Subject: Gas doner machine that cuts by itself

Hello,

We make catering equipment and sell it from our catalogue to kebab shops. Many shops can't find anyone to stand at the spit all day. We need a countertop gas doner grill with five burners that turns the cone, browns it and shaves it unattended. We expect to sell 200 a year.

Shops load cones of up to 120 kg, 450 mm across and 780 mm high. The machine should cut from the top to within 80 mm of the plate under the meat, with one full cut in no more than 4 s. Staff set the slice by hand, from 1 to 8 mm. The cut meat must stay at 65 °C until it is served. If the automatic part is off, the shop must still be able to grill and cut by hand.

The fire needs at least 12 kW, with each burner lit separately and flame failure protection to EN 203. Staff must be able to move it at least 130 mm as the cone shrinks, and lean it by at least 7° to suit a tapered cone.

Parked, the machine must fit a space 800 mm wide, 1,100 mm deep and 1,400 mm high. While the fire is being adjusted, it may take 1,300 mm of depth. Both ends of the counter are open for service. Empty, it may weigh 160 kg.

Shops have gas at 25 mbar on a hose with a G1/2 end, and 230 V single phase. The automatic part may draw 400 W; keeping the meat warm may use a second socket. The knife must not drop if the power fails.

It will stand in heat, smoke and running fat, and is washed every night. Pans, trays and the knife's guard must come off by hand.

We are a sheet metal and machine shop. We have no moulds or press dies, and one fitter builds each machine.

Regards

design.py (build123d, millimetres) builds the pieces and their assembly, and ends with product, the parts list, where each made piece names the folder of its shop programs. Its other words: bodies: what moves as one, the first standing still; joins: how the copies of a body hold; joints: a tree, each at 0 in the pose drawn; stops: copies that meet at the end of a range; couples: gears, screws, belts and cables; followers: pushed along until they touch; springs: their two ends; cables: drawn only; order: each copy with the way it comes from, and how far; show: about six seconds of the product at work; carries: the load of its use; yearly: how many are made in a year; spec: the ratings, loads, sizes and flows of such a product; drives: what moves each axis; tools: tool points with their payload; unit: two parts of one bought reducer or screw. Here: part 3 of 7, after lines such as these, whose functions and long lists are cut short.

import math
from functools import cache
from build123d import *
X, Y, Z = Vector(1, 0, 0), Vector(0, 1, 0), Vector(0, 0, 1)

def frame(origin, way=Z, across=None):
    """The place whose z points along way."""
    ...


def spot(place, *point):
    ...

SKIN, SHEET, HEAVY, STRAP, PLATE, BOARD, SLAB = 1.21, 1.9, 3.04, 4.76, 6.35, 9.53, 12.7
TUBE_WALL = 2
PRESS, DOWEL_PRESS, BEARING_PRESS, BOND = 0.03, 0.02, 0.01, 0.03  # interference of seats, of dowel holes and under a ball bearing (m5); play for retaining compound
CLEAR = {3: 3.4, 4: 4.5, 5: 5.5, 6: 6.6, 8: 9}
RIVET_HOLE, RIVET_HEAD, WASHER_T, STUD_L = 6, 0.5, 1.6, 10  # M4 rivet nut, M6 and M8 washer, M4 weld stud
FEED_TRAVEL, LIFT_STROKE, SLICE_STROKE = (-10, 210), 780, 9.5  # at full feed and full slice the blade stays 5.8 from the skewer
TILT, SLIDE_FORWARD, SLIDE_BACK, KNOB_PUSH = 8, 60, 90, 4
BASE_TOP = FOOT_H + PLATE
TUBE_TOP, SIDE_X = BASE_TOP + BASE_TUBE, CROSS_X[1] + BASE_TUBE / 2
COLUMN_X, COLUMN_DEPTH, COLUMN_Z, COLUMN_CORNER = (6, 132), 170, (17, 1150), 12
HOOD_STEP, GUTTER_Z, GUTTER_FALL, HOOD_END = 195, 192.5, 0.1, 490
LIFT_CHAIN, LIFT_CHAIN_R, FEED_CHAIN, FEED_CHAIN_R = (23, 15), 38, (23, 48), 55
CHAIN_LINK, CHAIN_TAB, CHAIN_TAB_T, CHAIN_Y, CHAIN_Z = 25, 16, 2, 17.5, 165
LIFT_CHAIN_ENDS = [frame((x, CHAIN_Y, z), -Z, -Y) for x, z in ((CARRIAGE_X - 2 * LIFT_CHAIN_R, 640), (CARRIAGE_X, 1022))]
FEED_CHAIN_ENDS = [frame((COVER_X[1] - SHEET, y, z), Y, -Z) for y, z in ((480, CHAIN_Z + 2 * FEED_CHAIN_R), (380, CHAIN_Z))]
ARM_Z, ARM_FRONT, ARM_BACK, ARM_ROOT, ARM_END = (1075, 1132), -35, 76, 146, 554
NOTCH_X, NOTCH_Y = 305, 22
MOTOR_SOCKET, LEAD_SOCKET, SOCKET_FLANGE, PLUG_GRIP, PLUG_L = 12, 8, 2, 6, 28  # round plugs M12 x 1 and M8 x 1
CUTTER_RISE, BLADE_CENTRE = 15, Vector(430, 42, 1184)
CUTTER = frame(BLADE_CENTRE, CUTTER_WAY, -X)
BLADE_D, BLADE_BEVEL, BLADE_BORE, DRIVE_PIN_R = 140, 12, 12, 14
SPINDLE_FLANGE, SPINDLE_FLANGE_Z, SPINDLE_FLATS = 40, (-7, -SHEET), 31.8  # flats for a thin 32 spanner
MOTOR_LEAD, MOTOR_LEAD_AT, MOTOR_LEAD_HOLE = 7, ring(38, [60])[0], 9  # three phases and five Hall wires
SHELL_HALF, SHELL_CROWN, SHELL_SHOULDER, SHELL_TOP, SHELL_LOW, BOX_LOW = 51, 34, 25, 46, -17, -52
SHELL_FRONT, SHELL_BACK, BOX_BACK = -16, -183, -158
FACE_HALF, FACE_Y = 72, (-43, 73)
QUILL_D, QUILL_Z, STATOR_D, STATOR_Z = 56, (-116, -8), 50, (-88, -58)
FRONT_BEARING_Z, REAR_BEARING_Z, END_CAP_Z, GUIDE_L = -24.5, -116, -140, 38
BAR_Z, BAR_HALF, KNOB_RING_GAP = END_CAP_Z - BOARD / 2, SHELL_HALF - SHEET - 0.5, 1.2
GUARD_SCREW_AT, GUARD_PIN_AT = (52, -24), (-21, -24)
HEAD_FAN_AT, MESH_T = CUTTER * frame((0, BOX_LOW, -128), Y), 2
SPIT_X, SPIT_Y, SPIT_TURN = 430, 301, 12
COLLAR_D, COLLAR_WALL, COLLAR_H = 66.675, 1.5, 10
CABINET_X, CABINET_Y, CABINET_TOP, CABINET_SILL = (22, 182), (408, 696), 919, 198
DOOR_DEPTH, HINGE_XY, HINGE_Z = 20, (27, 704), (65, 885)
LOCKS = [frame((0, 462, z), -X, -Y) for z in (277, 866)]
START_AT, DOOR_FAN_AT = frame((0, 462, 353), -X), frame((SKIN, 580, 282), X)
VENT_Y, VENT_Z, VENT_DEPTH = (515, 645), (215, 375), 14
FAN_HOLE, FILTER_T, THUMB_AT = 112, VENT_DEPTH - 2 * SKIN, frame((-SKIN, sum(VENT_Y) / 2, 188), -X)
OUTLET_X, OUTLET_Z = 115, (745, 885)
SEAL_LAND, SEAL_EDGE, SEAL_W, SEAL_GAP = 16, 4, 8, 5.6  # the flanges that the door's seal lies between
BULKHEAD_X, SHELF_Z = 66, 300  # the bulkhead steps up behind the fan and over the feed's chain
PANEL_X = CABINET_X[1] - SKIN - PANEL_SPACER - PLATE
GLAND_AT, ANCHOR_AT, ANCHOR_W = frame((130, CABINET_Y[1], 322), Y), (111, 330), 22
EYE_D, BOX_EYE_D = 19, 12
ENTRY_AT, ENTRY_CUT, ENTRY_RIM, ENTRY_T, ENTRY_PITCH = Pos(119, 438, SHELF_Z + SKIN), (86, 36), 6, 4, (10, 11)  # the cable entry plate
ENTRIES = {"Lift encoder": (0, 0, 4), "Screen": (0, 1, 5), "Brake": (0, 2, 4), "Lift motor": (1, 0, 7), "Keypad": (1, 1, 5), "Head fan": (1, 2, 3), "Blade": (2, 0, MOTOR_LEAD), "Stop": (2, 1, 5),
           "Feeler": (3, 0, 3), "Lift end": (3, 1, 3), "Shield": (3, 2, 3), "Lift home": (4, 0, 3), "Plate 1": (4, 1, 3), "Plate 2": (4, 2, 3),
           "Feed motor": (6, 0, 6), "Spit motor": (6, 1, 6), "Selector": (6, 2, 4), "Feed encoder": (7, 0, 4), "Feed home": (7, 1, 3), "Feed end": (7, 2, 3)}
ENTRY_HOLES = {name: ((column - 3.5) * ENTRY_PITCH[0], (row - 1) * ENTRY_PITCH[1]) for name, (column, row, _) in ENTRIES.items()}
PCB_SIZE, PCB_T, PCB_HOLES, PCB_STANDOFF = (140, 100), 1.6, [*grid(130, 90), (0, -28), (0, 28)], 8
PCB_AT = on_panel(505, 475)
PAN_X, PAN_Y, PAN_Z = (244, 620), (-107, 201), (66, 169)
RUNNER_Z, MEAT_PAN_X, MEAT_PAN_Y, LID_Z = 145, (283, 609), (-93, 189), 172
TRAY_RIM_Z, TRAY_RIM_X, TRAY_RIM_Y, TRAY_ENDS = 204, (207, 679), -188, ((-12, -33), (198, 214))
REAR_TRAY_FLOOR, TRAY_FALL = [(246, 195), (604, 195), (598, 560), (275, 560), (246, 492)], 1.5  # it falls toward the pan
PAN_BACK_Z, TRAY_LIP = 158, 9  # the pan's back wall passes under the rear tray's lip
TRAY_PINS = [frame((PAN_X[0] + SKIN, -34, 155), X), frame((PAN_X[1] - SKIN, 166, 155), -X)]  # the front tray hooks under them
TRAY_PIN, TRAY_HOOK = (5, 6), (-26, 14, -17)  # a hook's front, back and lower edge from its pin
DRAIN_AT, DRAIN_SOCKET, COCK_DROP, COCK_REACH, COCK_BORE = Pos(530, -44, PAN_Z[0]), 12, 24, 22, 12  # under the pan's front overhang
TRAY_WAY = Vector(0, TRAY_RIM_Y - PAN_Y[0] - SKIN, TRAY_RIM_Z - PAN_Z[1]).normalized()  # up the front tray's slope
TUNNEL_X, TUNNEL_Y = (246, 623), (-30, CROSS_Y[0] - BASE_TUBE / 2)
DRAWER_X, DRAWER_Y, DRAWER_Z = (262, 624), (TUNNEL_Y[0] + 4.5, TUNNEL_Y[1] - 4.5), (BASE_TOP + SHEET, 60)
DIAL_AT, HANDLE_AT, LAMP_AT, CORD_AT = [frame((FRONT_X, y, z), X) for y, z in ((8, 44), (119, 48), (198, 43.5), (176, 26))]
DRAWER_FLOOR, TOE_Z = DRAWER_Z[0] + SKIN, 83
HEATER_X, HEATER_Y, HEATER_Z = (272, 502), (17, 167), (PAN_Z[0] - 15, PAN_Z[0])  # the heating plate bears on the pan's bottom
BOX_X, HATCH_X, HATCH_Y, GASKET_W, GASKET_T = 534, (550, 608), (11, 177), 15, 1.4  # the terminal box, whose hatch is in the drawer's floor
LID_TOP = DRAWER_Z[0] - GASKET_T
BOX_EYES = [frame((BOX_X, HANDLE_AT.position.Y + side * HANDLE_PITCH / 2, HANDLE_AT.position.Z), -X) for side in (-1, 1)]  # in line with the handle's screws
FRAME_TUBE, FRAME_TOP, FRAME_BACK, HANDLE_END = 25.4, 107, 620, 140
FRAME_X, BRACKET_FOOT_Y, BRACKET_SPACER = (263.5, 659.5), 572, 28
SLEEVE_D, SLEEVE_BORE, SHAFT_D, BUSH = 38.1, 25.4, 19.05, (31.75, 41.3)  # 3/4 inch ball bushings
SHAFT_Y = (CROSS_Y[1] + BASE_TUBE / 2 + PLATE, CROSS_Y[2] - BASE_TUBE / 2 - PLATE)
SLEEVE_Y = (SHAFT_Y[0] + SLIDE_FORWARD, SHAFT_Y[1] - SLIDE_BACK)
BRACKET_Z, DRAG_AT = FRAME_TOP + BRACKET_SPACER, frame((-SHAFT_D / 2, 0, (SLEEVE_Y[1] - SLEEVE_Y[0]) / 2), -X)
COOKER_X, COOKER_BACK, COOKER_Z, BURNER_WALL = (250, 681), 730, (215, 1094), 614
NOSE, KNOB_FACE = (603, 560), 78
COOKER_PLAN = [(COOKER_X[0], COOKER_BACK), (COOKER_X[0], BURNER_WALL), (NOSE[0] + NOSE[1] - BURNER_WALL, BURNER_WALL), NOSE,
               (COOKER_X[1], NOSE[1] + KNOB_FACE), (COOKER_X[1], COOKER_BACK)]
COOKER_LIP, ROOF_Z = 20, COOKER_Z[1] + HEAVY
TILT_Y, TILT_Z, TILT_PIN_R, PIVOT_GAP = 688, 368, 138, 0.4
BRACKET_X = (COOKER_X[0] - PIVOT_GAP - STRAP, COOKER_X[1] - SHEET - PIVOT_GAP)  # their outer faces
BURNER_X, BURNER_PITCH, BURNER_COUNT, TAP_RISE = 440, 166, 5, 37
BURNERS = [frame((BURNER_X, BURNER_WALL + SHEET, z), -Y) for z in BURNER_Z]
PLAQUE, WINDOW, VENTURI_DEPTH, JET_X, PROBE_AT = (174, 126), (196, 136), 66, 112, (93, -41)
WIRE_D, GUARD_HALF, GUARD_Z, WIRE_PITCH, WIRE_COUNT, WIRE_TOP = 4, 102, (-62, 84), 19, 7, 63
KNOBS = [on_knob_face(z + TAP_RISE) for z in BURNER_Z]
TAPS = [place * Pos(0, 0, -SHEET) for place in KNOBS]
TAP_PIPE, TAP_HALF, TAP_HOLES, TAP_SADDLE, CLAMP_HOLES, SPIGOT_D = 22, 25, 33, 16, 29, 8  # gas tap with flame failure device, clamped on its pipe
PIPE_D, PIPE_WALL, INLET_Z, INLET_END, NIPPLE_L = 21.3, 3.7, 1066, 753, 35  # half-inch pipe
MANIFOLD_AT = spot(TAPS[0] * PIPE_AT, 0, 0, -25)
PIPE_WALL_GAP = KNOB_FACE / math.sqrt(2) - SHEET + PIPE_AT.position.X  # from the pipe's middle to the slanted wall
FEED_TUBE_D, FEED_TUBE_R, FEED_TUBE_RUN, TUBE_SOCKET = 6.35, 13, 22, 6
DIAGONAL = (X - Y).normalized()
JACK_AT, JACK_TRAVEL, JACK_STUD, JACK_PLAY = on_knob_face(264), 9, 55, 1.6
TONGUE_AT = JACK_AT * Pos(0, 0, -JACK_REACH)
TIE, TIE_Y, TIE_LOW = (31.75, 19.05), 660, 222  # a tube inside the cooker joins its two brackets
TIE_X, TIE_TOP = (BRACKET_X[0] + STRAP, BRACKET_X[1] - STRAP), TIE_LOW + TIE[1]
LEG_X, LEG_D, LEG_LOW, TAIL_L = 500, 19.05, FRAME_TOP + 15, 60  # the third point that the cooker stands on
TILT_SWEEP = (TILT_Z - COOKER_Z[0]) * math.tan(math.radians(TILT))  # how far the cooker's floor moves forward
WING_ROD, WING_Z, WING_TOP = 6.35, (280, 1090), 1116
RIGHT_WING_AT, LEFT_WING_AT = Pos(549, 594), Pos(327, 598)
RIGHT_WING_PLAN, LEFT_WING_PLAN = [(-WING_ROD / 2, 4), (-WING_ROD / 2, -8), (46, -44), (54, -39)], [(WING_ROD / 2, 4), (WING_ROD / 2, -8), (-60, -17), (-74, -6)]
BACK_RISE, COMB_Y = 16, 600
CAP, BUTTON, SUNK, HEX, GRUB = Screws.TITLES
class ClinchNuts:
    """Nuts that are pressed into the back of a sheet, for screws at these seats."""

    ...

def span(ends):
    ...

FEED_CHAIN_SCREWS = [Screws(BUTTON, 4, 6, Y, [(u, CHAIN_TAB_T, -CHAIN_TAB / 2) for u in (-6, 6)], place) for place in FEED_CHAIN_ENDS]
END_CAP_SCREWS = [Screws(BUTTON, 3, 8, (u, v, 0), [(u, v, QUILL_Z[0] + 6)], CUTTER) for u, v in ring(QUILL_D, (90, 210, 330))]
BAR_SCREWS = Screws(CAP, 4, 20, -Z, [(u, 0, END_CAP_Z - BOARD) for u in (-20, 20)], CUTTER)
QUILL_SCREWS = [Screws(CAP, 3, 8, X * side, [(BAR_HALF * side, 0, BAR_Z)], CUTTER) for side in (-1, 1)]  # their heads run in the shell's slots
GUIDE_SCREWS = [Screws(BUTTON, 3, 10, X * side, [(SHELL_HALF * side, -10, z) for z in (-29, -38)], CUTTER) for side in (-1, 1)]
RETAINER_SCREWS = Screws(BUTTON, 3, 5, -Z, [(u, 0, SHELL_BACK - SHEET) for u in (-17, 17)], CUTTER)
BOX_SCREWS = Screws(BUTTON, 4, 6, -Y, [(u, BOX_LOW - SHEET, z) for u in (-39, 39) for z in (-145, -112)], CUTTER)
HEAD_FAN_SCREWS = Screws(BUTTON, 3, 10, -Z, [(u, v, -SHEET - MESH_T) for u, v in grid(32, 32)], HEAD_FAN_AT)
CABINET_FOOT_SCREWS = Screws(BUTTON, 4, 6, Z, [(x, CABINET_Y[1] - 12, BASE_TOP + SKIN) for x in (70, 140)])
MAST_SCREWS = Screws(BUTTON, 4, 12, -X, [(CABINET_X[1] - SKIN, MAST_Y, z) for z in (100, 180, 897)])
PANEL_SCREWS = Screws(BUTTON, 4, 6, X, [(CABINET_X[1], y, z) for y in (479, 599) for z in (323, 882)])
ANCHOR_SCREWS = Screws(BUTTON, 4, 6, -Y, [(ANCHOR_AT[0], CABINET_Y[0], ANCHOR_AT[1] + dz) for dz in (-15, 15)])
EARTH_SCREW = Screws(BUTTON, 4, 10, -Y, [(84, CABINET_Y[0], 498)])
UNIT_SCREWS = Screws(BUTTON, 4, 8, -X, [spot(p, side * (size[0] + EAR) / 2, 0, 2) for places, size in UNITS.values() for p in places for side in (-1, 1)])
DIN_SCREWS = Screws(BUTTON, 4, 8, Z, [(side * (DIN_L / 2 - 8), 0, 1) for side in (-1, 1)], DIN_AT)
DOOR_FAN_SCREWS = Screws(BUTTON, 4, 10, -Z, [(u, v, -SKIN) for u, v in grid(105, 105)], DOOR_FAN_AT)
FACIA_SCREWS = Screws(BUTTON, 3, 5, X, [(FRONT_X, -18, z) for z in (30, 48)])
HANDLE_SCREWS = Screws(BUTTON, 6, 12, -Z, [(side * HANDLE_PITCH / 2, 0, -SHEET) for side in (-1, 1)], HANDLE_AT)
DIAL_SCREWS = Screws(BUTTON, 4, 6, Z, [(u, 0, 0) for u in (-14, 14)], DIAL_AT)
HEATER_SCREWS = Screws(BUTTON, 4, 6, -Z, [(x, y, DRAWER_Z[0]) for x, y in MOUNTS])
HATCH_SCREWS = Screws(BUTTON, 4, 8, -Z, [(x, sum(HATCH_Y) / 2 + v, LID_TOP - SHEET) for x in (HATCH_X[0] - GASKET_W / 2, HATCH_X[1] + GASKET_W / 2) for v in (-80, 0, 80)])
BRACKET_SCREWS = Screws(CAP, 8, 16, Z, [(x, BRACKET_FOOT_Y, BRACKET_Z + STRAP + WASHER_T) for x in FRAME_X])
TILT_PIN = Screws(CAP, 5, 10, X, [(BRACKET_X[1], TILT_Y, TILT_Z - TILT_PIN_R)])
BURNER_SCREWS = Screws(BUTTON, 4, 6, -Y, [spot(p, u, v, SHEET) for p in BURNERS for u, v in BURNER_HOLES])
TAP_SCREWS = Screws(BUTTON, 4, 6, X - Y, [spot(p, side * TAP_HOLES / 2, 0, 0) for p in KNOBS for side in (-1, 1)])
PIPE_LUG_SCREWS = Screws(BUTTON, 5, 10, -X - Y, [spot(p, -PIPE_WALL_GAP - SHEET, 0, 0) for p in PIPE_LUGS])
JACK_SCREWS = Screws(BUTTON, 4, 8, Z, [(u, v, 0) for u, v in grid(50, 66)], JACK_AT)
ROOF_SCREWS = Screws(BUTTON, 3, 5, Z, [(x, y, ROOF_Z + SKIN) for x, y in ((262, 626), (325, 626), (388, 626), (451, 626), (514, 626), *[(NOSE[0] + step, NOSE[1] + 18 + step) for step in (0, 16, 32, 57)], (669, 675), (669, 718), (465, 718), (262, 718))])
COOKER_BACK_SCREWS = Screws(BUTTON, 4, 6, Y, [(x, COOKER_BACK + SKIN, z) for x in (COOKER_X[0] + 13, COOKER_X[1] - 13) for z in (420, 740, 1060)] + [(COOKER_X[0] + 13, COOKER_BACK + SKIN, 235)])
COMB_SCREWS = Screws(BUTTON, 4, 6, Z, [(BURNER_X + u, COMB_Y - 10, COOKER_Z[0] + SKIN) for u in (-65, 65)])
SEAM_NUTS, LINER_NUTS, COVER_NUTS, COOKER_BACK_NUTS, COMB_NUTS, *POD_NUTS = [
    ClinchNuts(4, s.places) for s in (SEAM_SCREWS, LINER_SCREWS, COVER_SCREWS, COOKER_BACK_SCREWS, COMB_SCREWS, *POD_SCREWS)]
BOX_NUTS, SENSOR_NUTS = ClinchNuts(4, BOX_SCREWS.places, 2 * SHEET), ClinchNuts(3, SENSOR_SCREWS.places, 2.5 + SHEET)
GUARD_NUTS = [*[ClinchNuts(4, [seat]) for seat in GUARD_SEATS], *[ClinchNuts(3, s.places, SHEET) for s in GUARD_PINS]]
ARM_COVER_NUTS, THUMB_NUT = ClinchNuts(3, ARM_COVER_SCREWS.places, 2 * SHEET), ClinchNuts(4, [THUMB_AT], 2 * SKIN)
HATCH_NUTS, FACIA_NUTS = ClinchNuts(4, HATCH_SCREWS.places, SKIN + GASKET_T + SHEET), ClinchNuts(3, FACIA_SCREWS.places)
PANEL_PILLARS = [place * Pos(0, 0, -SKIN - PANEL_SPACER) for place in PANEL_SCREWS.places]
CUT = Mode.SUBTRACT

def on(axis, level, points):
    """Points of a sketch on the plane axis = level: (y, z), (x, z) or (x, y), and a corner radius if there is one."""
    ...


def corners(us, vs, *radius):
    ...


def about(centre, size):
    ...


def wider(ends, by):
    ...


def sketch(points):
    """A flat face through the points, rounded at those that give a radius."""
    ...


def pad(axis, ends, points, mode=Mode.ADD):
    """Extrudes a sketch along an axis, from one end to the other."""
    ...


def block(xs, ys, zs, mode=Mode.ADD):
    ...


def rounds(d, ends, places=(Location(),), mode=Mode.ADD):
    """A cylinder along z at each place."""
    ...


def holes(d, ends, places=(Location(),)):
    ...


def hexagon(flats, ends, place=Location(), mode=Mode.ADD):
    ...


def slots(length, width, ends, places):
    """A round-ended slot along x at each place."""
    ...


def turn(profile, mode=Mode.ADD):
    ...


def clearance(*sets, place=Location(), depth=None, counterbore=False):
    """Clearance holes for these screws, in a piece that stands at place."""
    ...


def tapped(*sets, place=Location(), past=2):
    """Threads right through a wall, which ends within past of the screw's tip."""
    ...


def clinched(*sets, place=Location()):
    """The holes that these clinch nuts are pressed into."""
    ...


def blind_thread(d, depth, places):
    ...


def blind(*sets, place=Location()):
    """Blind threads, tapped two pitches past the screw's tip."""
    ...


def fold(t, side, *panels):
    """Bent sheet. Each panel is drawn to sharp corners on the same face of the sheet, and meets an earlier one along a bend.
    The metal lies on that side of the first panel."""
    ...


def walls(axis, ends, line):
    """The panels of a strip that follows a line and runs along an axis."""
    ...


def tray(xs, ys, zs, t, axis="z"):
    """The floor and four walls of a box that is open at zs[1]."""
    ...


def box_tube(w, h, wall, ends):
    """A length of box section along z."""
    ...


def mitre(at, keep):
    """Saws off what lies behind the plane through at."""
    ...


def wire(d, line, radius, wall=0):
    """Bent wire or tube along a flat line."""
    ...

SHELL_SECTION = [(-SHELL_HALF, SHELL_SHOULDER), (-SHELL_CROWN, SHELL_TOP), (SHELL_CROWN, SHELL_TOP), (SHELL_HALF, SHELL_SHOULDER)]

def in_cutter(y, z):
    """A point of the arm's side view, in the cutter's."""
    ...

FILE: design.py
def make_cutter_shell():
    corner = in_cutter(ARM_FRONT, ARM_Z[1])
    box_front = corner[1] + (BOX_LOW - corner[0]) * math.tan(math.radians(CUTTER_RISE))
    side = [(SHELL_SHOULDER, SHELL_FRONT), (SHELL_SHOULDER, SHELL_BACK), (SHELL_LOW, SHELL_BACK), (SHELL_LOW, BOX_BACK), (BOX_LOW, BOX_BACK), (BOX_LOW, box_front),
            corner, in_cutter(NOTCH_Y, ARM_Z[1]), (FACE_Y[0], SHELL_FRONT)]
    with BuildPart() as shell:
        fold(SHEET, X - Y, *walls("z", (SHELL_BACK, SHELL_FRONT), SHELL_SECTION), *[on("x", s * SHELL_HALF, side) for s in (-1, 1)],
             *[on("y", BOX_LOW, corners((s * SHELL_HALF, s * (SHELL_HALF - 19)), (BOX_BACK, box_front - 3))) for s in (-1, 1)])
        slots(SLICE_STROKE + 5.5, 5.9, (-SHELL_HALF, SHELL_HALF), [frame((0, 0, BAR_Z + SLICE_STROKE / 2), X, Z)])
        clearance(*GUIDE_SCREWS, place=CUTTER)
        clinched(BOX_NUTS, place=CUTTER)
    return shell.part


def make_cutter_face():
    z = SHELL_FRONT + SHEET
    flange = [(FACE_Y[0] + 6, z), (FACE_Y[0] + 6, z - 20, 4), (FACE_Y[1] - 8, z - 20, 4), (FACE_Y[1], z)]
    with BuildPart() as face:
        fold(SHEET, -Z, on("z", z, corners((-FACE_HALF, FACE_HALF), (FACE_Y[0], FACE_Y[1]))), *[on("x", s * FACE_HALF, flange) for s in (-1, 1)])
        holes(QUILL_D + 1, (SHELL_FRONT, z))
        clinched(*GUARD_NUTS, place=CUTTER)
    return face.part


def make_cutter_back():
    half = (-SHELL_HALF, SHELL_HALF)
    with BuildPart() as back:
        fold(SHEET, -Z, on("z", SHELL_BACK, [(-SHELL_HALF, SHELL_LOW - 2), *SHELL_SECTION, (SHELL_HALF, SHELL_LOW - 2)]),
             *walls("x", half, [(SHELL_LOW - 2, SHELL_BACK), (SHELL_LOW - 2, BOX_BACK - 2), (BOX_LOW, BOX_BACK - 2), (BOX_LOW, -98)]))
        holes(10.3, (SHELL_BACK - SHEET, SHELL_BACK))
        slots(24, 3.5, (-SHEET, 0), [CUTTER.inverse() * HEAD_FAN_AT * Pos(0, 6 * k) for k in range(-2, 3)])  # air inlet
        clearance(RETAINER_SCREWS, BOX_SCREWS, HEAD_FAN_SCREWS, place=CUTTER)
    return back.part


def make_retainer():
    zs = (SHELL_BACK, SHELL_BACK + HEAVY)
    with BuildPart() as retainer:  # its fork lies in the slice knob's groove
        pad("z", zs, corners((-23, 23), (-8, 11), 3))
        slots(26.3, 6.3, zs, [Pos(0, -10) * Rot(0, 0, 90)])
        tapped(RETAINER_SCREWS, place=CUTTER)
    return retainer.part


SLICE_THREAD = (END_CAP_Z - BOARD - 2, END_CAP_Z + 7)


def make_slice_knob():
    face, groove, neck, tip = SHELL_BACK - SHEET - KNOB_RING_GAP, (SHELL_BACK - 0.3, SHELL_BACK + HEAVY), SLICE_THREAD[0] - 2, SLICE_THREAD[1]
    with BuildPart() as knob:  # an O-ring under its shoulder takes up the end play and keeps the setting
        turn([(0, face - 13), (22, face - 13, 1), (22, face - 5, 1), (14, face - 5), (14, face), (10, face), (10, groove[0]), (6, groove[0]), (6, groove[1]), (10, groove[1]),
              (10, groove[1] + 3), (8, groove[1] + 3), (8, neck), (4.6, neck), (4.6, neck + 2), (6, neck + 2), (6, tip, 0.6), (0, tip)])
    return knob.part


def make_quill_guide():
    half = SHELL_HALF - SHEET
    zs = (SHELL_FRONT - GUIDE_L, SHELL_FRONT)
    with BuildPart() as guide:
        pad("z", zs, [(-half, -30), (half, -30), (half, SHELL_SHOULDER - 3), (SHELL_CROWN, 38), (-SHELL_CROWN, 38), (-half, SHELL_SHOULDER - 3)])
        holes(QUILL_D, zs)
        blind(*GUIDE_SCREWS, place=CUTTER)
    return guide.part


def make_quill():
    back, front = QUILL_Z
    with BuildPart() as quill:  # 32 bore for a 6002 bearing and the seal, 50 for the stator
        turn([(STATOR_D, back, 0.5), (QUILL_D - 0.08, back, 0.5), (QUILL_D - 0.08, front, 1), (32 + BOND, front, 0.8), (32 + BOND, FRONT_BEARING_Z), (27, FRONT_BEARING_Z, 0.3),
              (27, FRONT_BEARING_Z - 8, 0.3), (47.4, FRONT_BEARING_Z - 8), (47.4, STATOR_Z[1]), (STATOR_D, STATOR_Z[1])])
        clearance(*END_CAP_SCREWS, place=CUTTER)
    return quill.part


def make_end_cap():
    step, nose = QUILL_Z[0], QUILL_Z[0] + 12
    with BuildPart() as cap:  # 26 bore for a 6000 bearing
        turn([(26 + BOND, END_CAP_Z, 0.5), (QUILL_D - 0.5, END_CAP_Z, 0.5), (QUILL_D - 0.5, step), (STATOR_D - 0.03, step), (STATOR_D - 0.03, nose, 0.8), (21, nose, 0.3),
              (21, REAR_BEARING_Z + 8), (26 + BOND, REAR_BEARING_Z + 8)])
        holes(MOTOR_LEAD_HOLE, (END_CAP_Z, nose), [MOTOR_LEAD_AT])
        blind(*END_CAP_SCREWS, BAR_SCREWS, place=CUTTER)
    return cap.part


def make_cross_bar():
    zs = (END_CAP_Z - BOARD, END_CAP_Z)
    with BuildPart() as bar:
        pad("z", zs, corners((-BAR_HALF, BAR_HALF), (-9, 9), 2))
        holes(6, zs)  # M6
        clearance(BAR_SCREWS, place=CUTTER)
        blind(*QUILL_SCREWS, place=CUTTER)
    return bar.part


def make_spindle():
    seat, clip, (back, front) = FRONT_BEARING_Z + 9, REAR_BEARING_Z, SPINDLE_FLANGE_Z
    with BuildPart() as spindle:
        turn([(0, clip - 4), (10, clip - 4, 0.5), (10, clip - 1.1), (9.6, clip - 1.1), (9.6, clip), (10, clip), (10, clip + 8), (14, clip + 8, 0.5), (14, STATOR_Z[1]),
              (15 + BEARING_PRESS, STATOR_Z[1], 0.3), (15 + BEARING_PRESS, seat), (20, seat, 0.8), (20, back), (SPINDLE_FLANGE, back, 0.5), (SPINDLE_FLANGE, front, 0.3), (BLADE_BORE - 0.03, front), (BLADE_BORE - 0.03, -0.2, 0.3), (0, -0.2)])
        for side in (-1, 1):  # the spanner slides in behind the blade, and holds the spindle against the blade screw
            block((side * SPINDLE_FLATS / 2, side * SPINDLE_FLANGE), about(0, SPINDLE_FLANGE), SPINDLE_FLANGE_Z, CUT)
        blind_thread(8, 11, [Location()])
        holes(4 - DOWEL_PRESS, SPINDLE_FLANGE_Z, [(0, DRIVE_PIN_R)])
    return spindle.part


def make_blade():
    with BuildPart() as blade:  # flat toward the meat, bevelled behind
        turn([(BLADE_BORE + 0.05, 0), (BLADE_BORE + 0.05, -SHEET), (BLADE_D - 2 * BLADE_BEVEL, -SHEET), (BLADE_D, -0.05), (BLADE_D, 0)])
        holes(4.3, (-SHEET, 0), [(0, DRIVE_PIN_R)])
    return blade.part


def make_blade_screw():
    with BuildPart() as screw:  # 20 x 11.7
        turn([(0, -8.5), (8, -8.5, 0.8), (8, -2), (6.3, -2), (6.3, 0), (20, 0), (20, 3.2, 1), (0, 3.2)])
        block((-11, 11), about(0, 2), (1.7, 3.2), CUT)
    return screw.part


def make_guard():
    x, front, eaves = FACE_HALF + SKIN, 12.5, 72
    cheek = [(-10, front), (eaves - 3, front), (79, -10, 3), (68, -32, 6), (-30, -36, 4), (-42, -8, 4)]
    face = [(-x, -10), (-54, -10, 3), (-22, 36, 10), (22, 36, 10), (54, -10, 3), (x, -10), (x, eaves), (-x, eaves)]  # cut back to clear a cone of 8 degrees
    with BuildPart() as guard:
        fold(SKIN, -Z, on("z", front, face), *[on("x", s * x, cheek) for s in (-1, 1)],
             *walls("x", (1.5 - x, x - 1.5), [(eaves, front), (80.5, -9), (76, -18)]))
        holes(4.5, (-x, x), [frame((0, *GUARD_SCREW_AT), X)])
        slots(25.8, 5.8, (-x, x), [frame((0, GUARD_PIN_AT[0], GUARD_PIN_AT[1] - 10), X, Z)])
    return guard.part


def make_guard_screw():
    with BuildPart() as screw:  # 20 x 18
        turn([(0, -5), (4, -5, 0.4), (4, -1.1), (3.1, -1.1), (3.1, 0), (10, 0), (10, 6), (20, 6, 1), (20, 13, 1), (0, 13)])
    return screw.part


# ---------------------------------------------------------------- Cabinet
OPENING_Y = (CABINET_Y[0] + 18, CABINET_Y[1] - 14)  # between the cabinet's flanges


def make_cabinet():
    (left, right), (front, back), top = CABINET_X, CABINET_Y, CABINET_TOP - SKIN
    with BuildPart() as cabinet:
        fold(SKIN, -X, on("x", right, [(front, CABINET_SILL), (HOOD_END, CABINET_SILL), (HOOD_END, BASE_TOP), (back, BASE_TOP), (back, top), (front, top)]),
             *walls("z", (CABINET_SILL, top), [(right, front), (left, front), (left, OPENING_Y[0])]),
             *walls("z", (BASE_TOP, top), [(right, back), (left, back), (left, OPENING_Y[1])]),
             on("z", BASE_TOP, corners((left + 34, right - 30), (back - 20, back))))
        holes(16.3, (-SKIN, 0), [GLAND_AT])
        slots(50, 4, (-SKIN, 0), [frame((OUTLET_X, back, OUTLET_Z[0] + 18 + 12 * k), Y) for k in range(10)])  # air outlet
        clearance(CABINET_FOOT_SCREWS, MAST_SCREWS, PANEL_SCREWS, ANCHOR_SCREWS, EARTH_SCREW)
    return cabinet.part


def make_cabinet_top():
    (left, right), (front, back) = CABINET_X, CABINET_Y
    with BuildPart() as top:  # the door's seal bears on its flange
        fold(SKIN, -Z, on("z", CABINET_TOP, [(left, front, 2 * SKIN), (right, front, 2 * SKIN), (right, back, 2 * SKIN), (left, back, 2 * SKIN)]),
             on("x", left, corners(wider(OPENING_Y, -0.1), (CABINET_TOP - SEAL_LAND, CABINET_TOP))))
    return top.part


def make_bulkhead():
    left, right, (front, back), (near, far) = CABINET_X[0], CABINET_X[1] - SKIN, wider(CABINET_Y, -SKIN), wider(OPENING_Y, -0.1)
    notch, notch_y = about(ANCHOR_AT[0], ANCHOR_W + 0.4), front + HEAVY + 0.2
    floor = [(left, near), (left + SKIN, near), (left + SKIN, front, SKIN), (BULKHEAD_X, front), (BULKHEAD_X, back), (left + SKIN, back, SKIN), (left + SKIN, far), (left, far)]
    shelf = [(BULKHEAD_X, front), (notch[0], front), (notch[0], notch_y), (notch[1], notch_y), (notch[1], front), (right, front, SKIN), (right, back, SKIN), (BULKHEAD_X, back)]
    with BuildPart() as bulkhead:  # welded in all round, it shuts the electrics off from the motor bay; the cable anchor is sealed in its notch
        fold(SKIN, Z, on("z", SHELF_Z, shelf), on("x", BULKHEAD_X, corners((front, back), (CABINET_SILL, SHELF_Z))), on("z", CABINET_SILL, floor),
             on("x", left, corners((near, far), (CABINET_SILL, CABINET_SILL + SEAL_LAND))))
        extrude(ENTRY_AT * sketch(on("z", 0, corners(*[about(0, s) for s in ENTRY_CUT], 2))), amount=SKIN, dir=-Z, mode=CUT)
    return bulkhead.part


def make_outlet_cowl():
    with BuildPart() as cowl:  # open below, it keeps spray out of the air outlet
        floor, _, *rims = tray(about(OUTLET_X, 66), OUTLET_Z, (CABINET_Y[1] + VENT_DEPTH, CABINET_Y[1]), SKIN, "y")
        fold(SKIN, -Y, floor, *rims)
    return cowl.part


def make_door():
    with BuildPart() as door:
        fold(SKIN, X, *tray(CABINET_Y, (COLUMN_Z[0], CABINET_TOP), (0, DOOR_DEPTH), SKIN, "x"))
        holes(19.2, (-SKIN, 0), LOCKS)
        holes(22.3, (-SKIN, 0), [START_AT])
        holes(FAN_HOLE, (-SKIN, 0), [DOOR_FAN_AT])
        clearance(DOOR_FAN_SCREWS)
        clinched(THUMB_NUT)
    return door.part


SEAL_X = CABINET_X[0] - SEAL_GAP


def make_door_frame():
    ys, zs = wider(CABINET_Y, -SKIN), (CABINET_SILL, CABINET_TOP - SKIN)
    with BuildPart() as land:  # welded into the door's rim, it backs the seal, and its foot closes the door's hollow
        fold(SKIN, -X, on("x", SEAL_X, corners(ys, zs)), on("z", zs[0], [(SEAL_X, ys[0]), (SEAL_X, ys[1]), (SKIN, ys[1], SKIN), (SKIN, ys[0], SKIN)]))
        pad("x", (SEAL_X - SKIN, SEAL_X), corners(wider(ys, -SEAL_LAND), wider(zs, -SEAL_LAND), 6), CUT)
    return land.part


def make_vent_cover():
    with BuildPart() as cover:  # welded tight at the top and sides; the filter slides in from below
        floor, _, *rims = tray(VENT_Y, VENT_Z, (-VENT_DEPTH, 0), SKIN, "x")
        fold(SKIN, X, floor, *rims)
        holes(9, (1, VENT_DEPTH), DOOR_FAN_SCREWS.places)
        slots(15, 5, (0, SKIN), [frame((-VENT_DEPTH, sum(VENT_Y) / 2 + 25 * (i - 1.5), 232 + 15 * k), X) for i in range(4) for k in range(8)])
    return cover.part


FILTER_Y, FILTER_Z = wider(VENT_Y, -SKIN), (VENT_Z[0] + SKIN, VENT_Z[1] - 4)


def make_filter_frame():
    x, ys, (low, top), tab, end = SKIN - VENT_DEPTH, wider(FILTER_Y, -1.5), wider(FILTER_Z, SKIN), about(sum(VENT_Y) / 2, 24), THUMB_AT.position.Z - 10
    with BuildPart() as holder:  # it presses the mat on the door all round the fan's hole, and draws out by its tab
        fold(SKIN, X, on("x", x, corners(ys, (low, top))), on("z", top, corners((x, x + 9), ys)), on("z", low, [(x, ys[0]), (-SKIN, ys[0]), (-SKIN, ys[1]), (x, ys[1])]),
             on("x", -SKIN, [(tab[0], low), (tab[1], low), (tab[1], end, 6), (tab[0], end, 6)]))
        pad("x", (x, x + SKIN), corners(about(sum(VENT_Y) / 2, 100), about(DOOR_FAN_AT.position.Z + 2, 116), 4), CUT)
        holes(CLEAR[4], (-SKIN, 0), [THUMB_AT])
    return holder.part


def make_backplate():
    with BuildPart() as plate:
        pad("x", (PANEL_X, PANEL_X + PLATE), corners((OPENING_Y[0] + 2, OPENING_Y[1]), (SHELF_Z + 10, 890), 4))
        tapped(UNIT_SCREWS, DIN_SCREWS)
        holes(4, (-PLATE, 0), PANEL_PILLARS)  # M4
        holes(3, (-PLATE, 0), [PCB_AT * Pos(u, v) for u, v in PCB_HOLES])  # M3
    return plate.part


def make_cable_anchor():
    (left, right), top = about(ANCHOR_AT[0], ANCHOR_W), ANCHOR_AT[1] + 24
    y, end = CABINET_Y[0] + SKIN, FEED_CHAIN_ENDS[0].position
    side, (low, high), tip = end.X + HEAVY, about(end.Z, 28), end.Y + CHAIN_LINK
    with BuildPart() as anchor:  # it hangs through the bulkhead, and carries the fixed end of the feed's chain
        fold(HEAVY, Y, on("y", y, [(left, low, 4), (side, low), (side, high), (right, high), (right, top, 4), (left, top, 4)]),
             on("x", side, [(y, low), (tip, low, 4), (tip, high, 4), (y, high)]))
        tapped(ANCHOR_SCREWS, FEED_CHAIN_SCREWS[0])
    return anchor.part


def make_main_board():
    with BuildPart() as board:
        pad("z", (0, PCB_T), corners(*[about(0, s) for s in PCB_SIZE]))
        holes(3.2, (0, PCB_T), PCB_HOLES)
    return board.part


# ---------------------------------------------------------------- Pan, trays and heater drawer
def make_tunnel():
    (front, back), top = TUNNEL_Y, PAN_Z[0]
    with BuildPart() as tunnel:
        fold(SHEET, Z, *walls("x", TUNNEL_X, [(front + 22, BASE_TOP), (front, BASE_TOP), (front, top), (back, top), (back, BASE_TOP), (back - 22, BASE_TOP)]))
        pad("z", (top - SHEET, top), corners((HEATER_X[0] - 5, TUNNEL_X[1] + 10), (HEATER_Y[0] - 5, HEATER_Y[1] + 5), 8), CUT)  # the heating plate slides in here
    return tunnel.part


def make_drawer():
    (left, right), (front, back) = DRAWER_X, DRAWER_Y
    floor, _, _, end, _ = tray(DRAWER_X, DRAWER_Y, DRAWER_Z, SKIN)
    sides = [on("y", y, corners((left + SKIN + 0.1, right), DRAWER_Z)) for y in DRAWER_Y]
    with BuildPart() as drawer:
        fold(SKIN, Z, floor, *sides, end, on("x", right, corners((front, front + 13), (23, 54))))
        holes(8, (DRAWER_Z[0], DRAWER_FLOOR), [(BOX_X - 14, y) for y in about(sum(DRAWER_Y) / 2, 90)])  # drains
        pad("z", (DRAWER_Z[0], DRAWER_FLOOR), corners(HATCH_X, HATCH_Y, 2), CUT)
        clearance(HEATER_SCREWS)
        clinched(FACIA_NUTS, HATCH_NUTS)
    return drawer.part


def make_terminal_box():
    (front, back), top, heel = (DRAWER_Y[0] + SKIN, DRAWER_Y[1] - SKIN), DRAWER_Z[1], SKIN + 0.1
    with BuildPart() as box:  # welded tight into the drawer, with no opening upward, it shuts in all that is live
        fold(SHEET, -Z, on("z", top, corners((BOX_X, DRAWER_X[1]), (front, back))),
             on("x", BOX_X, [(front, top), (front, DRAWER_FLOOR, heel), (back, DRAWER_FLOOR, heel), (back, top)]))
        holes(BOX_EYE_D, (-SHEET, 0), BOX_EYES)
    return box.part


def make_terminal_lid():
    zs = (LID_TOP - SHEET, LID_TOP)
    with BuildPart() as lid:  # under the drawer
        pad("z", zs, corners(wider(HATCH_X, GASKET_W), wider(HATCH_Y, GASKET_W), 4))
        holes(5, zs, [(HATCH_X[0] + 6, HATCH_Y[0] + 30)])  # what condenses in the box drains here, clear of the terminals
        clearance(HATCH_SCREWS)
    return lid.part


def make_drawer_front():
    with BuildPart() as front:
        fold(SHEET, X, *walls("y", (TUNNEL_Y[0], TUNNEL_Y[1]), [(DRAWER_X[1], 76), (DRAWER_X[1], 9), (641, 9)]))
        holes(8, (-SHEET, 0), [DIAL_AT])
        holes(22.3, (-SHEET, 0), [LAMP_AT])
        holes(12, (-SHEET, 0), [CORD_AT])
        clearance(HANDLE_SCREWS, DIAL_SCREWS, FACIA_SCREWS)
    return front.part


PAN_SECTION = [(PAN_Y[0], PAN_Z[1]), (PAN_Y[0], PAN_Z[0]), (PAN_Y[1], PAN_Z[0]), (PAN_Y[1], PAN_Z[1])]


def make_pan():
    with BuildPart() as pan:  # its two ends are welded on all round, and it is tested full of water
        fold(SKIN, Y, *walls("x", wider(PAN_X, -SKIN), [*PAN_SECTION[:3], (PAN_Y[1], PAN_BACK_Z)]))
        holes(COCK_BORE + 4, (0, SKIN), [DRAIN_AT])
    return pan.part


def make_pan_end():
    with BuildPart() as end:
        pad("x", (0, SKIN), [PAN_SECTION[0], *[(*p, 2 * SKIN) for p in PAN_SECTION[1:3]], PAN_SECTION[3]])
    return end.part


def make_runner():
    with BuildPart() as runner:  # two carry the meat pan, and a third is the pan's toe
        fold(SKIN, Y, *walls("x", about(0, 350), [(0, -14), (0, 0), (26, 0)]))
    return runner.part


def make_pan_catch():
    lip = TOE_Z + 0.5
    with BuildPart() as catch:  # over the toe, so that a hand on the front tray can't tip the hot water out
        fold(SHEET, Z, *walls("x", about(410, 140), [(246, TUBE_TOP), (229, TUBE_TOP), (229, lip), (208, lip)]))
    return catch.part


def make_pan_clip():
    with BuildPart() as clip:
        fold(SKIN, -Y, *walls("x", about(0, 20), [(0, 16), (0, 0), (-11, 0), (-11, -8)]))
    return clip.part


def make_meat_pan():
    with BuildPart() as pan:
        fold(SKIN, Z, *tray(MEAT_PAN_X, MEAT_PAN_Y, (RUNNER_Z, LID_Z - SKIN), SKIN))
        holes(6, (RUNNER_Z, RUNNER_Z + SKIN), [(sum(MEAT_PAN_X) / 2 + 40 * i, sum(MEAT_PAN_Y) / 2 + 40 * k) for i in range(-3, 4) for k in range(-2, 3)])
    return pan.part


def make_lid():
    xs, ys = [(a - 2.6, b + 2.6) for a, b in (MEAT_PAN_X, MEAT_PAN_Y)]
    with BuildPart() as lid:
        fold(SKIN, -Z, *tray(xs, ys, (LID_Z, LID_Z - 10), SKIN))
        slots(40, 12, (-SKIN, 0), [Pos(451, -72, LID_Z)])
    return lid.part


def make_front_tray():
    """Three slopes that lie on the pan's inner rim and reach a little past it. Each wing has a hook, so the tray leaves only along its front slope."""
    rim = [Vector(TRAY_RIM_X[k], TRAY_RIM_Y, TRAY_RIM_Z) for k in (0, 1)]
    seat = [Vector(x, PAN_Y[0] + SKIN, PAN_Z[1]) for x in (PAN_X[0] + SKIN, PAN_X[1] - SKIN)]
    low = [s + (s - r) * 0.06 for r, s in zip(rim, seat)]
    ends = [[Vector(p.X, y, p.Z) for p, y in zip((l, r), ys)] for l, r, ys in zip(low, rim, TRAY_ENDS)]
    (near, far, under), pins = TRAY_HOOK, [Vector(l.X, pin.position.Y, pin.position.Z) for l, pin in zip(low, TRAY_PINS)]
    hooks = [on("x", p.X, [(p.Y + near, l.Z), (p.Y + far, l.Z), (p.Y + far, p.Z + under, 2), (p.Y + near, p.Z + under, 4)]) for l, p in zip(low, pins)]
    with BuildPart() as apron:
        valley = [r + (l - r) * 0.08 for r, l in zip(rim, low)]
        sides = [[(*(r + Y * 16), 20), v, l, *end] for r, v, l, end in zip(rim, valley, low, ends)]
        lips = [[a + (b - a) * 0.15, b, b + Z * 9 + Y * 4, a + (b - a) * 0.15 + Z * 9 + Y * 4] for a, b in ends]
        fold(SKIN, Z, [(*(rim[0] + X * 16), 12), (*(rim[1] - X * 16), 12), valley[1], low[1], low[0], valley[0]], *sides, *lips, *hooks)
        slots(2 * far + TRAY_PIN[0] + 0.4, TRAY_PIN[0] + 0.4, (-SKIN, SKIN), [frame(p - TRAY_WAY * far, X, TRAY_WAY) for p in pins])
    return apron.part


def make_rear_tray():
    z, rise, flare, reach, gap = PAN_Z[1], Z * 22, 25, X * 60, 0.7  # the right flange reaches out past the meat plate's rim
    a, b, c, d, e = [Vector(*p, z) for p in REAR_TRAY_FLOOR]
    right, left = (c - b) / (c - b).Y, (d - e) / (d - e).Y
    rims = [b + reach + right * 30 + rise, c + reach + right * flare + rise, d + left * flare + rise, e + Z * 8, a + Z * 15.5]
    feet, flanges = [b, c, d, e, a], []
    for p, q, u, v in zip(feet, feet[1:], rims, rims[1:]):  # the three corners between them are welded tight; the beads are left off
        step = (q - p).normalized() * gap
        flanges.append([p + step, q - step, v - step, u + step])
    with BuildPart() as drip:
        fold(SKIN, Z, [a, b, c, d, e], *flanges, [a + X * 8, b - X * 8, b - X * 8 - Z * TRAY_LIP, a + X * 8 - Z * TRAY_LIP])
        holes(COLLAR_D - 2 * COLLAR_WALL, (z, z + SKIN), [(SPIT_X, SPIT_Y)])
    return drip.part


def make_tray_collar():
    with BuildPart() as collar:  # under the spit's drip ring it keeps the fat out of the drive, and it lifts off over the hub cap
        rounds(COLLAR_D, (0, COLLAR_H))
        holes(COLLAR_D - 2 * COLLAR_WALL, (0, COLLAR_H))
    return collar.part

# ---------------------------------------------------------------- Cooker slide
def frame_tube(length):
    with BuildPart() as tube:
        box_tube(FRAME_TUBE, FRAME_TUBE, TUBE_WALL, (0, length))
    return tube.part


def make_handle_tube():
    return frame_tube(FRAME_BACK - HANDLE_END)


def make_stub_tube():
    return frame_tube(FRAME_BACK - BRACKET_FOOT_Y + 18)


def make_slide_beam():
    return frame_tube(span(FRAME_X) - FRAME_TUBE)


def make_slide_tail():
    return frame_tube(TAIL_L)


def make_handle_end():
    half = FRAME_TUBE / 2
    with BuildPart() as end:
        pad("z", (0, SHEET), [(-half, -half), (half, -half), (half, half), (4, half + 8, 3), (-4, half + 8, 3), (-half, half)])
    return end.part


def make_slide_shaft():
    length = span(SHAFT_Y)
    with BuildPart() as shaft:
        rounds(SHAFT_D, (0, length))
        blind_thread(8, 17, [frame((0, 0, 0), -Z), Pos(0, 0, length)])
    return shaft.part


SLEEVE_SEAT = BUSH[0] + 0.05


def make_slide_sleeve(allowance=0):
    """The seats are bored to size after welding; until then they keep an allowance."""
    length, bore, deep, lead = span(SLEEVE_Y), SLEEVE_SEAT - 2 * allowance, BUSH[1], 0.5 + allowance
    with BuildPart() as sleeve:
        turn([(bore, 0, lead), (SLEEVE_D, 0, 0.5), (SLEEVE_D, length, 0.5), (bore, length, lead), (bore, length - deep),
              (SLEEVE_BORE, length - deep), (SLEEVE_BORE, deep), (bore, deep)])
        holes(10, (0, SLEEVE_D), [DRAG_AT])  # M10
    return sleeve.part


def make_bracket_spacer():
    with BuildPart() as spacer:
        turn([(0, 0), (19, 0, 0.5), (19, BRACKET_SPACER, 0.5), (0, BRACKET_SPACER)])
        blind_thread(8, 12, [Pos(0, 0, BRACKET_SPACER)])
    return spacer.part


def cooker_bracket(x, inward):
    y0, y1 = about(BRACKET_FOOT_Y, 40)
    upright = [(y0, BRACKET_Z), (y1 + 8, BRACKET_Z), (y1 + 10, BRACKET_Z + 14), (655, 196, 30), (702, 214, 8), (704, TILT_Z + 16, 12), (671, TILT_Z + 16, 12),
               (642, TIE_TOP + 20, 20), (642, 211, 3), (606, 206, 10), (y0, BRACKET_Z + 14)]
    foot = [(x, y0), (x + inward * 34, y0, 6), (x + inward * 34, y1, 6), (x, y1)]
    fold(STRAP, X * inward, on("x", x, upright), on("z", BRACKET_Z, foot))
    holes(8, (0, STRAP), [frame((x, TILT_Y, TILT_Z), X * inward)])  # M8
    clearance(BRACKET_SCREWS)


def make_left_bracket():
    with BuildPart() as bracket:
        cooker_bracket(BRACKET_X[0], 1)
    return bracket.part


def make_right_bracket():
    with BuildPart() as bracket:
        cooker_bracket(BRACKET_X[1], -1)
        tapped(TILT_PIN)
    return bracket.part


def make_bracket_tie():
    with BuildPart() as tie:
        box_tube(*TIE, TUBE_WALL, (0, span(TIE_X)))
    return tie.part


def make_jack_lug():
    a, b = [spot(TONGUE_AT, u, TIE_TOP - TONGUE_AT.position.Z, 0) for u in (-26, 26)]
    p, q, rear, rise = a - DIAGONAL * 14, b - DIAGONAL * 14, TIE_Y + TIE[0] / 2 - 4, Z * 50
    with BuildPart() as lug:  # the star knob's stud runs in its slot, 23 above the tie
        fold(STRAP, Z, [a, b, q, (q.X, rear, TIE_TOP, 4), (p.X, rear, TIE_TOP, 4), p], [a, b, (*(b + rise), 6), (*(a + rise), 6)])
        slots(24.5, 9.5, (-STRAP, 0), [TONGUE_AT * Rot(0, 0, 135) * Pos(7, 0)])
    return lug.part


def make_balance_leg():
    with BuildPart() as leg:  # its foot is screwed down onto the slide's tail
        rounds(LEG_D, (0, TIE_LOW - LEG_LOW))
        blind_thread(10, 24, [frame((0, 0, 0), -Z)])
    return leg.part


def make_pivot_screw():
    neck = SHEET + 2 * PIVOT_GAP
    with BuildPart() as screw:
        turn([(0, -13), (8, -13, 0.8), (8, -1.5), (6.3, -1.5), (6.3, 0), (10, 0), (10, neck), (19, neck), (19, neck + 3.5, 1), (0, neck + 3.5)])
        block((-11, 11), about(0, 2), (neck + 2, neck + 3.5), CUT)
    return screw.part


# ---------------------------------------------------------------- Cooker
def tie_notch(xs):
    front, back = wider(about(TIE_Y, TIE[0]), 2)
    pad("x", xs, corners((front, back + TILT_SWEEP), (COOKER_Z[0] - 5, TIE_TOP + 3), 2), CUT)


def make_cooker_shell():
    plan = [(COOKER_X[0] + COOKER_LIP, COOKER_BACK), *COOKER_PLAN, (COOKER_X[1] - COOKER_LIP, COOKER_BACK)]
    with BuildPart() as shell:
        fold(SHEET, -Y, *walls("z", COOKER_Z, plan))
        extrude([p * sketch(on("z", -1, corners(*[about(0, s) for s in WINDOW], 3))) for p in BURNERS], amount=SHEET + 2, dir=-Y, mode=CUT)
        holes(12.5, (-SHEET, 0), [*KNOBS, JACK_AT])
        arrow = sketch(on("z", 0, [(0, 38), (7, 48), (3, 48), (3, 55), (-3, 55), (-3, 48), (-7, 48)]))  # the index of each knob
        extrude([p * arrow for p in KNOBS], amount=SHEET, dir=(Y - X).normalized(), mode=CUT)
        holes(10.4, COOKER_X, [frame((0, TILT_Y, TILT_Z), X)])
        with BuildSketch(Plane(frame((COOKER_X[1], TILT_Y, TILT_Z), X, -Z))) as slot:  # its ends stop the tilt
            SlotArc(Edge.make_circle(TILT_PIN_R, start_angle=0.12, end_angle=TILT - 0.12), 9.1)
        extrude(slot.sketch, amount=-SHEET, mode=CUT)
        tie_notch((COOKER_X[0], COOKER_X[0] + SHEET))
        clearance(BURNER_SCREWS, TAP_SCREWS, JACK_SCREWS, PIPE_LUG_SCREWS)
        clinched(COOKER_BACK_NUTS)
    return shell.part


WING_PIVOTS = [LEFT_WING_AT, RIGHT_WING_AT]
DECK_PLAN = [COOKER_PLAN[0], (COOKER_X[0], BURNER_WALL - 4), (300, 583, 10), (575, 580), NOSE, COOKER_PLAN[4]]


def make_cooker_floor():
    zs = (COOKER_Z[0] - SHEET, COOKER_Z[0])
    with BuildPart() as floor:
        pad("z", zs, [*DECK_PLAN[:5], (666, 623), (666, COOKER_BACK)])
        holes(WING_ROD + 0.2, zs, WING_PIVOTS)
        slots(60, 8, zs, [Pos(x, y) for x in (330, 410, 490, 570) for y in (704, 718)])  # air for the burners
        slots(LEG_D + 3 + TILT_SWEEP, LEG_D + 3, zs, [Pos(LEG_X, TIE_Y + TILT_SWEEP / 2) * Rot(0, 0, 90)])
        clinched(COMB_NUTS)
    return floor.part


def make_roof_frame():
    zs = (COOKER_Z[1], ROOF_Z)
    with BuildPart() as rim:
        pad("z", zs, COOKER_PLAN)
        pad("z", zs, [(274, 638, 8), (560, 638, 8), (603, 595, 8), (657, 649, 8), (657, 706, 8), (274, 706, 8)], CUT)
        tapped(ROOF_SCREWS)
    return rim.part


def make_heat_baffle():
    with BuildPart() as baffle:  # between the burners and the taps
        xs = (556, 556 + SKIN)
        block(xs, (612, 666), COOKER_Z)
        tie_notch(xs)
    return baffle.part


def make_cooker_roof():
    zs = (ROOF_Z, ROOF_Z + SKIN)
    with BuildPart() as roof:
        pad("z", zs, [*DECK_PLAN[:2], (318, 588, 6), (345, 590, 6), (360, 606), (520, 606), (542, 583, 6), (575, 580), *DECK_PLAN[4:], COOKER_PLAN[5]])
        holes(WING_ROD + 0.2, zs, WING_PIVOTS)
        clearance(ROOF_SCREWS)
    return roof.part


def make_cooker_back():
    (left, right), y, raised = COOKER_X, COOKER_BACK, COOKER_BACK + BACK_RISE
    with BuildPart() as back:
        fold(SKIN, Y, *walls("z", COOKER_Z, [(left, y), (left + 24, y), (left + 34, raised), (right - 34, raised), (right - 24, y), (right, y)]))
        slots(60 + 27, 27, (0, SKIN), [frame((MANIFOLD_AT.X, raised, INLET_Z + 30), Y, Z)])  # open to the top: the back drops off the elbow, and the gas joint stays made
        slots(60, 5, (0, SKIN), [frame((x, raised, z + 14 * k), Y) for x in (340, 420, 500) for z in (250, 1000) for k in range(4)])
        clearance(COOKER_BACK_SCREWS)
    return back.part


def make_comb():
    low, shoulder = COOKER_Z[0], 252
    prongs = [p for x in (BURNER_X + 26, BURNER_X - 31) for p in ((x + 7, shoulder), (x + 3, 304, 2), (x - 3, 304, 2), (x - 7, shoulder))]
    left, right = about(BURNER_X, 170)
    with BuildPart() as comb:
        fold(SKIN, -Y, on("y", COMB_Y, [(left, low), (right, low), (right, shoulder, 4), *prongs, (left, shoulder, 4)]), on("z", low, corners((left, right), (COMB_Y - 17, COMB_Y))))
        clearance(COMB_SCREWS)
    return comb.part


def make_jack_plate():
    zs = (-SHEET - BOARD, -SHEET)
    with BuildPart() as plate:
        pad("z", zs, corners(about(0, 62), about(0, 78), 4))
        holes(8, zs)  # M8
        tapped(JACK_SCREWS, place=JACK_AT, past=4)
    return plate.part


def wing(plan, outward):
    (x, y0), (_, y1) = plan[:2]
    leaf = [(y0, COOKER_Z[0]), (y1 + 5, COOKER_Z[0]), (y1 + 5, WING_Z[0]), (y1, WING_Z[0]), (y1, WING_Z[1]), (y0, WING_Z[1])]
    with BuildPart() as sheet:
        fold(SKIN, X * outward, on("x", x, leaf), *walls("z", WING_Z, plan[1:]))
    return sheet.part


def make_right_wing():
    return wing(RIGHT_WING_PLAN, -1)


def make_left_wing():
    return wing(LEFT_WING_PLAN, 1)


WING_ROD_LOW, WING_THREAD = COOKER_Z[0] - 11, 10


def make_wing_rod():
    with BuildPart() as rod:  # M6 at its foot
        turn([(0, 0), (6, 0), (6, WING_THREAD), (WING_ROD, WING_THREAD), (WING_ROD, WING_TOP - WING_ROD_LOW), (0, WING_TOP - WING_ROD_LOW)])
    return rod.part


GUARD_FRAME = [(-GUARD_HALF, GUARD_Z[0], 0), (-GUARD_HALF, GUARD_Z[1], 0), (GUARD_HALF, GUARD_Z[1], 0), (GUARD_HALF, GUARD_Z[0], 0)]
GUARD_BEND_R = 6


def make_guard_frame():
    with BuildPart() as hoop:
        wire(WIRE_D, GUARD_FRAME, GUARD_BEND_R)
    return hoop.part


def make_guard_wire():
    with BuildPart() as rod:
        rounds(WIRE_D, about(0, 2 * GUARD_HALF + 6))
    return rod.part


def gas_pipe(length):
    rounds(PIPE_D, (0, length))
    holes(PIPE_D - 2 * PIPE_WALL, (0, length))


MANIFOLD_L, INLET_L = INLET_Z - MANIFOLD_AT.Z, INLET_END - NIPPLE_L - MANIFOLD_AT.Y


def make_manifold():
    with BuildPart() as pipe:
        gas_pipe(MANIFOLD_L + PIPE_D)
        mitre((0, 0, MANIFOLD_L), -Y - Z)
        holes(SPIGOT_D, (0, PIPE_D), [frame((0, 0, tap.position.Z - MANIFOLD_AT.Z), X + Y, Z) for tap in TAPS])
    return pipe.part


def make_manifold_lug():
    with BuildPart() as lug:  # two carry the pipe on the cooker's wall, so that the hose doesn't pull on the taps
        pad("z", about(0, BOARD), corners((-PIPE_WALL_GAP, -5), about(0, 22)))
        holes(PIPE_D, about(0, BOARD))
        blind_thread(5, PIPE_LUG_SCREWS.length, [frame((-PIPE_WALL_GAP, 0, 0), -X)])
    return lug.part


def make_inlet_pipe():
    with BuildPart() as pipe:
        gas_pipe(INLET_L + PIPE_D)
        mitre((0, 0, INLET_L), -Y - Z)
    return pipe.part


def make_manifold_plug():
    with BuildPart() as plug:
        rounds(PIPE_D, (-HEAVY, 0))
    return plug.part


TAP_OUTLET = spot(TAPS[0], TAP_HALF, 0, -TAP_PIPE)
JET_END = spot(BURNERS[0], JET_X + 20, TAP_RISE, -VENTURI_DEPTH) - TAP_OUTLET
TUBE_KNEE = (X + Y).normalized() * FEED_TUBE_RUN
FEED_TUBE_LINE = [tuple(TUBE_KNEE.normalized() * -TUBE_SOCKET), tuple(TUBE_KNEE), (TUBE_KNEE.X, JET_END.Y, 0), (JET_END.X - TUBE_SOCKET, JET_END.Y, 0)]


def make_feed_tube():
    with BuildPart() as tube:  # each end passes its olive and bottoms in a socket
        wire(FEED_TUBE_D, FEED_TUBE_LINE, FEED_TUBE_R, wall=1)
    return tube.part


# ---------------------------------------------------------------- Standard parts
HEADS = {CAP: {3: (5.5, 3), 4: (7, 4), 5: (8.5, 5), 6: (10, 6), 8: (13, 8)}, BUTTON: {3: (5.7, 1.65), 4: (7.6, 2.2), 5: (9.5, 2.75), 6: (10.5, 3.3)}, HEX: {4: (7, 2.8), 6: (10, 4), 8: (13, 5.3)}}


@cache
def make_screw(standard, d, length):
    width, height = HEADS[standard][d] if standard in HEADS else (2.24 * d, 0)
    with BuildPart() as screw:
        rounds(d, (-length, 0))
        if standard == CAP:
            turn([(0, 0), (width, 0), (width, height, 0.1 * d), (0, height)])
        elif standard == BUTTON:
            with BuildSketch(Plane.XZ) as dome:
                with BuildLine():
                    Polyline((0.4 * d, height), (0, height), (0, 0), (width / 2, 0), (width / 2, 0.1 * d))
                    RadiusArc((0.4 * d, height), (width / 2, 0.1 * d), d)
                make_face()
            revolve(dome.sketch, Axis.Z)
        elif standard == SUNK:
            turn([(0, 0), (width, 0), (0, -width / 2)])
        if standard == HEX:
            hexagon(width, (0, height))
        else:
            hexagon({CAP: 0.8, GRUB: 0.5}.get(standard, 0.62) * d, (height - 0.4 * d, height), mode=CUT)
    return screw.part


@cache
def make_ring(bore, outside, length):
    """A washer, bush, spacer or bearing ring; without a bore, a dowel pin."""
    with BuildPart() as part:
        turn([(bore, 0), (outside, 0), (outside, length), (bore, length)])
    return part.part


@cache
def make_nut(d, flats, height):
    with BuildPart() as nut:
        hexagon(flats, (0, height))
        holes(d, (0, height))
    return nut.part


@cache
def make_clinch_nut(d):
    hole, body, height = ClinchNuts.SIZES[d]
    with BuildPart() as nut:
        turn([(d, -0.9), (hole, -0.9), (hole, 0), (body, 0), (body, height), (d, height)])
    return nut.part


def make_rivet_nut():
    with BuildPart() as nut:  # the collar that folds up behind the wall is left off
        turn([(4, -10), (RIVET_HOLE, -10, 0.4), (RIVET_HOLE, 0), (6.9, 0), (6.9, RIVET_HEAD), (4.7, RIVET_HEAD), (4.7, -5.5), (4, -5.5)])
    return nut.part


@cache
def make_chain_end(size, screws):
    """The first link of a cable chain, with the tab that it is screwed on by."""
    width, height = size
    with BuildPart() as end:
        block(about(0, width), (0, height), (0, CHAIN_LINK))
        block(about(0, width - 5), (CHAIN_TAB_T, height - CHAIN_TAB_T), (0, CHAIN_LINK), CUT)
        block(about(0, width), (0, CHAIN_TAB_T), (-CHAIN_TAB, 0))
        clearance(screws, place=(LIFT_CHAIN_ENDS if size == LIFT_CHAIN else FEED_CHAIN_ENDS)[0])
    return end.part


def make_shield_pin():
    with BuildPart() as pin:
        turn([(0, 0), (4, 0), (4, 2), (7, 2), (7, 3.5, 0.5), (0, 3.5)])
    return pin.part


def make_door_seal():
    xs, ys, zs = (SEAL_X, SEAL_X + SEAL_W), wider(CABINET_Y, -SEAL_EDGE), wider((CABINET_SILL, CABINET_TOP), -SEAL_EDGE - 1)
    with BuildPart() as seal:  # a closed ring, drawn at its free 8; the locks squeeze it to 5.6 between the door's frame and the flanges of cabinet, top and bulkhead
        block(xs, ys, zs)
        block(xs, wider(ys, -SEAL_W), wider(zs, -SEAL_W), CUT)
    return seal.part


def make_entry_plate():
    with BuildPart() as plate:  # its lip snaps behind the sheet, and each lead pierces a membrane
        pad("z", (0, ENTRY_T), corners(*[about(0, s + 2 * ENTRY_RIM) for s in ENTRY_CUT], 6))
        pad("z", (-SKIN, 0), corners(*[about(0, s) for s in ENTRY_CUT], 2))
        pad("z", (-SKIN - 2, -SKIN), corners(*[about(0, s + 1.4) for s in ENTRY_CUT], 2.7))
        for name, (*_, d) in ENTRIES.items():
            holes(d, (-SKIN - 2, ENTRY_T), [ENTRY_HOLES[name]])
    return plate.part


def make_thumb_screw():
    with BuildPart() as screw:  # DIN 464
        turn([(0, -6), (4, -6, 0.4), (4, 0), (8, 0), (8, 6), (16, 6, 0.4), (16, 9.5, 0.4), (0, 9.5)])
    return screw.part


@cache
def make_panel_socket(d):
    with BuildPart() as socket:  # its nut goes on behind the wall, and its plug in front
        turn([(0, -12), (d, -12, 0.5), (d, 0), (d + 4, 0), (d + 4, SOCKET_FLANGE), (d, SOCKET_FLANGE), (d, SOCKET_FLANGE + PLUG_GRIP + 1, 0.5), (0, SOCKET_FLANGE + PLUG_GRIP + 1)])
    return socket.part


def make_lead_plug():
    with BuildPart() as plug:
        turn([(LEAD_SOCKET, 0), (10, 0), (10, 10), (9, 10), (9, PLUG_L - 6), (5, PLUG_L), (0, PLUG_L), (0, PLUG_GRIP), (LEAD_SOCKET, PLUG_GRIP)])
    return plug.part


MOTOR_PLUG_LEG = frame((0, 0, 22), Y)
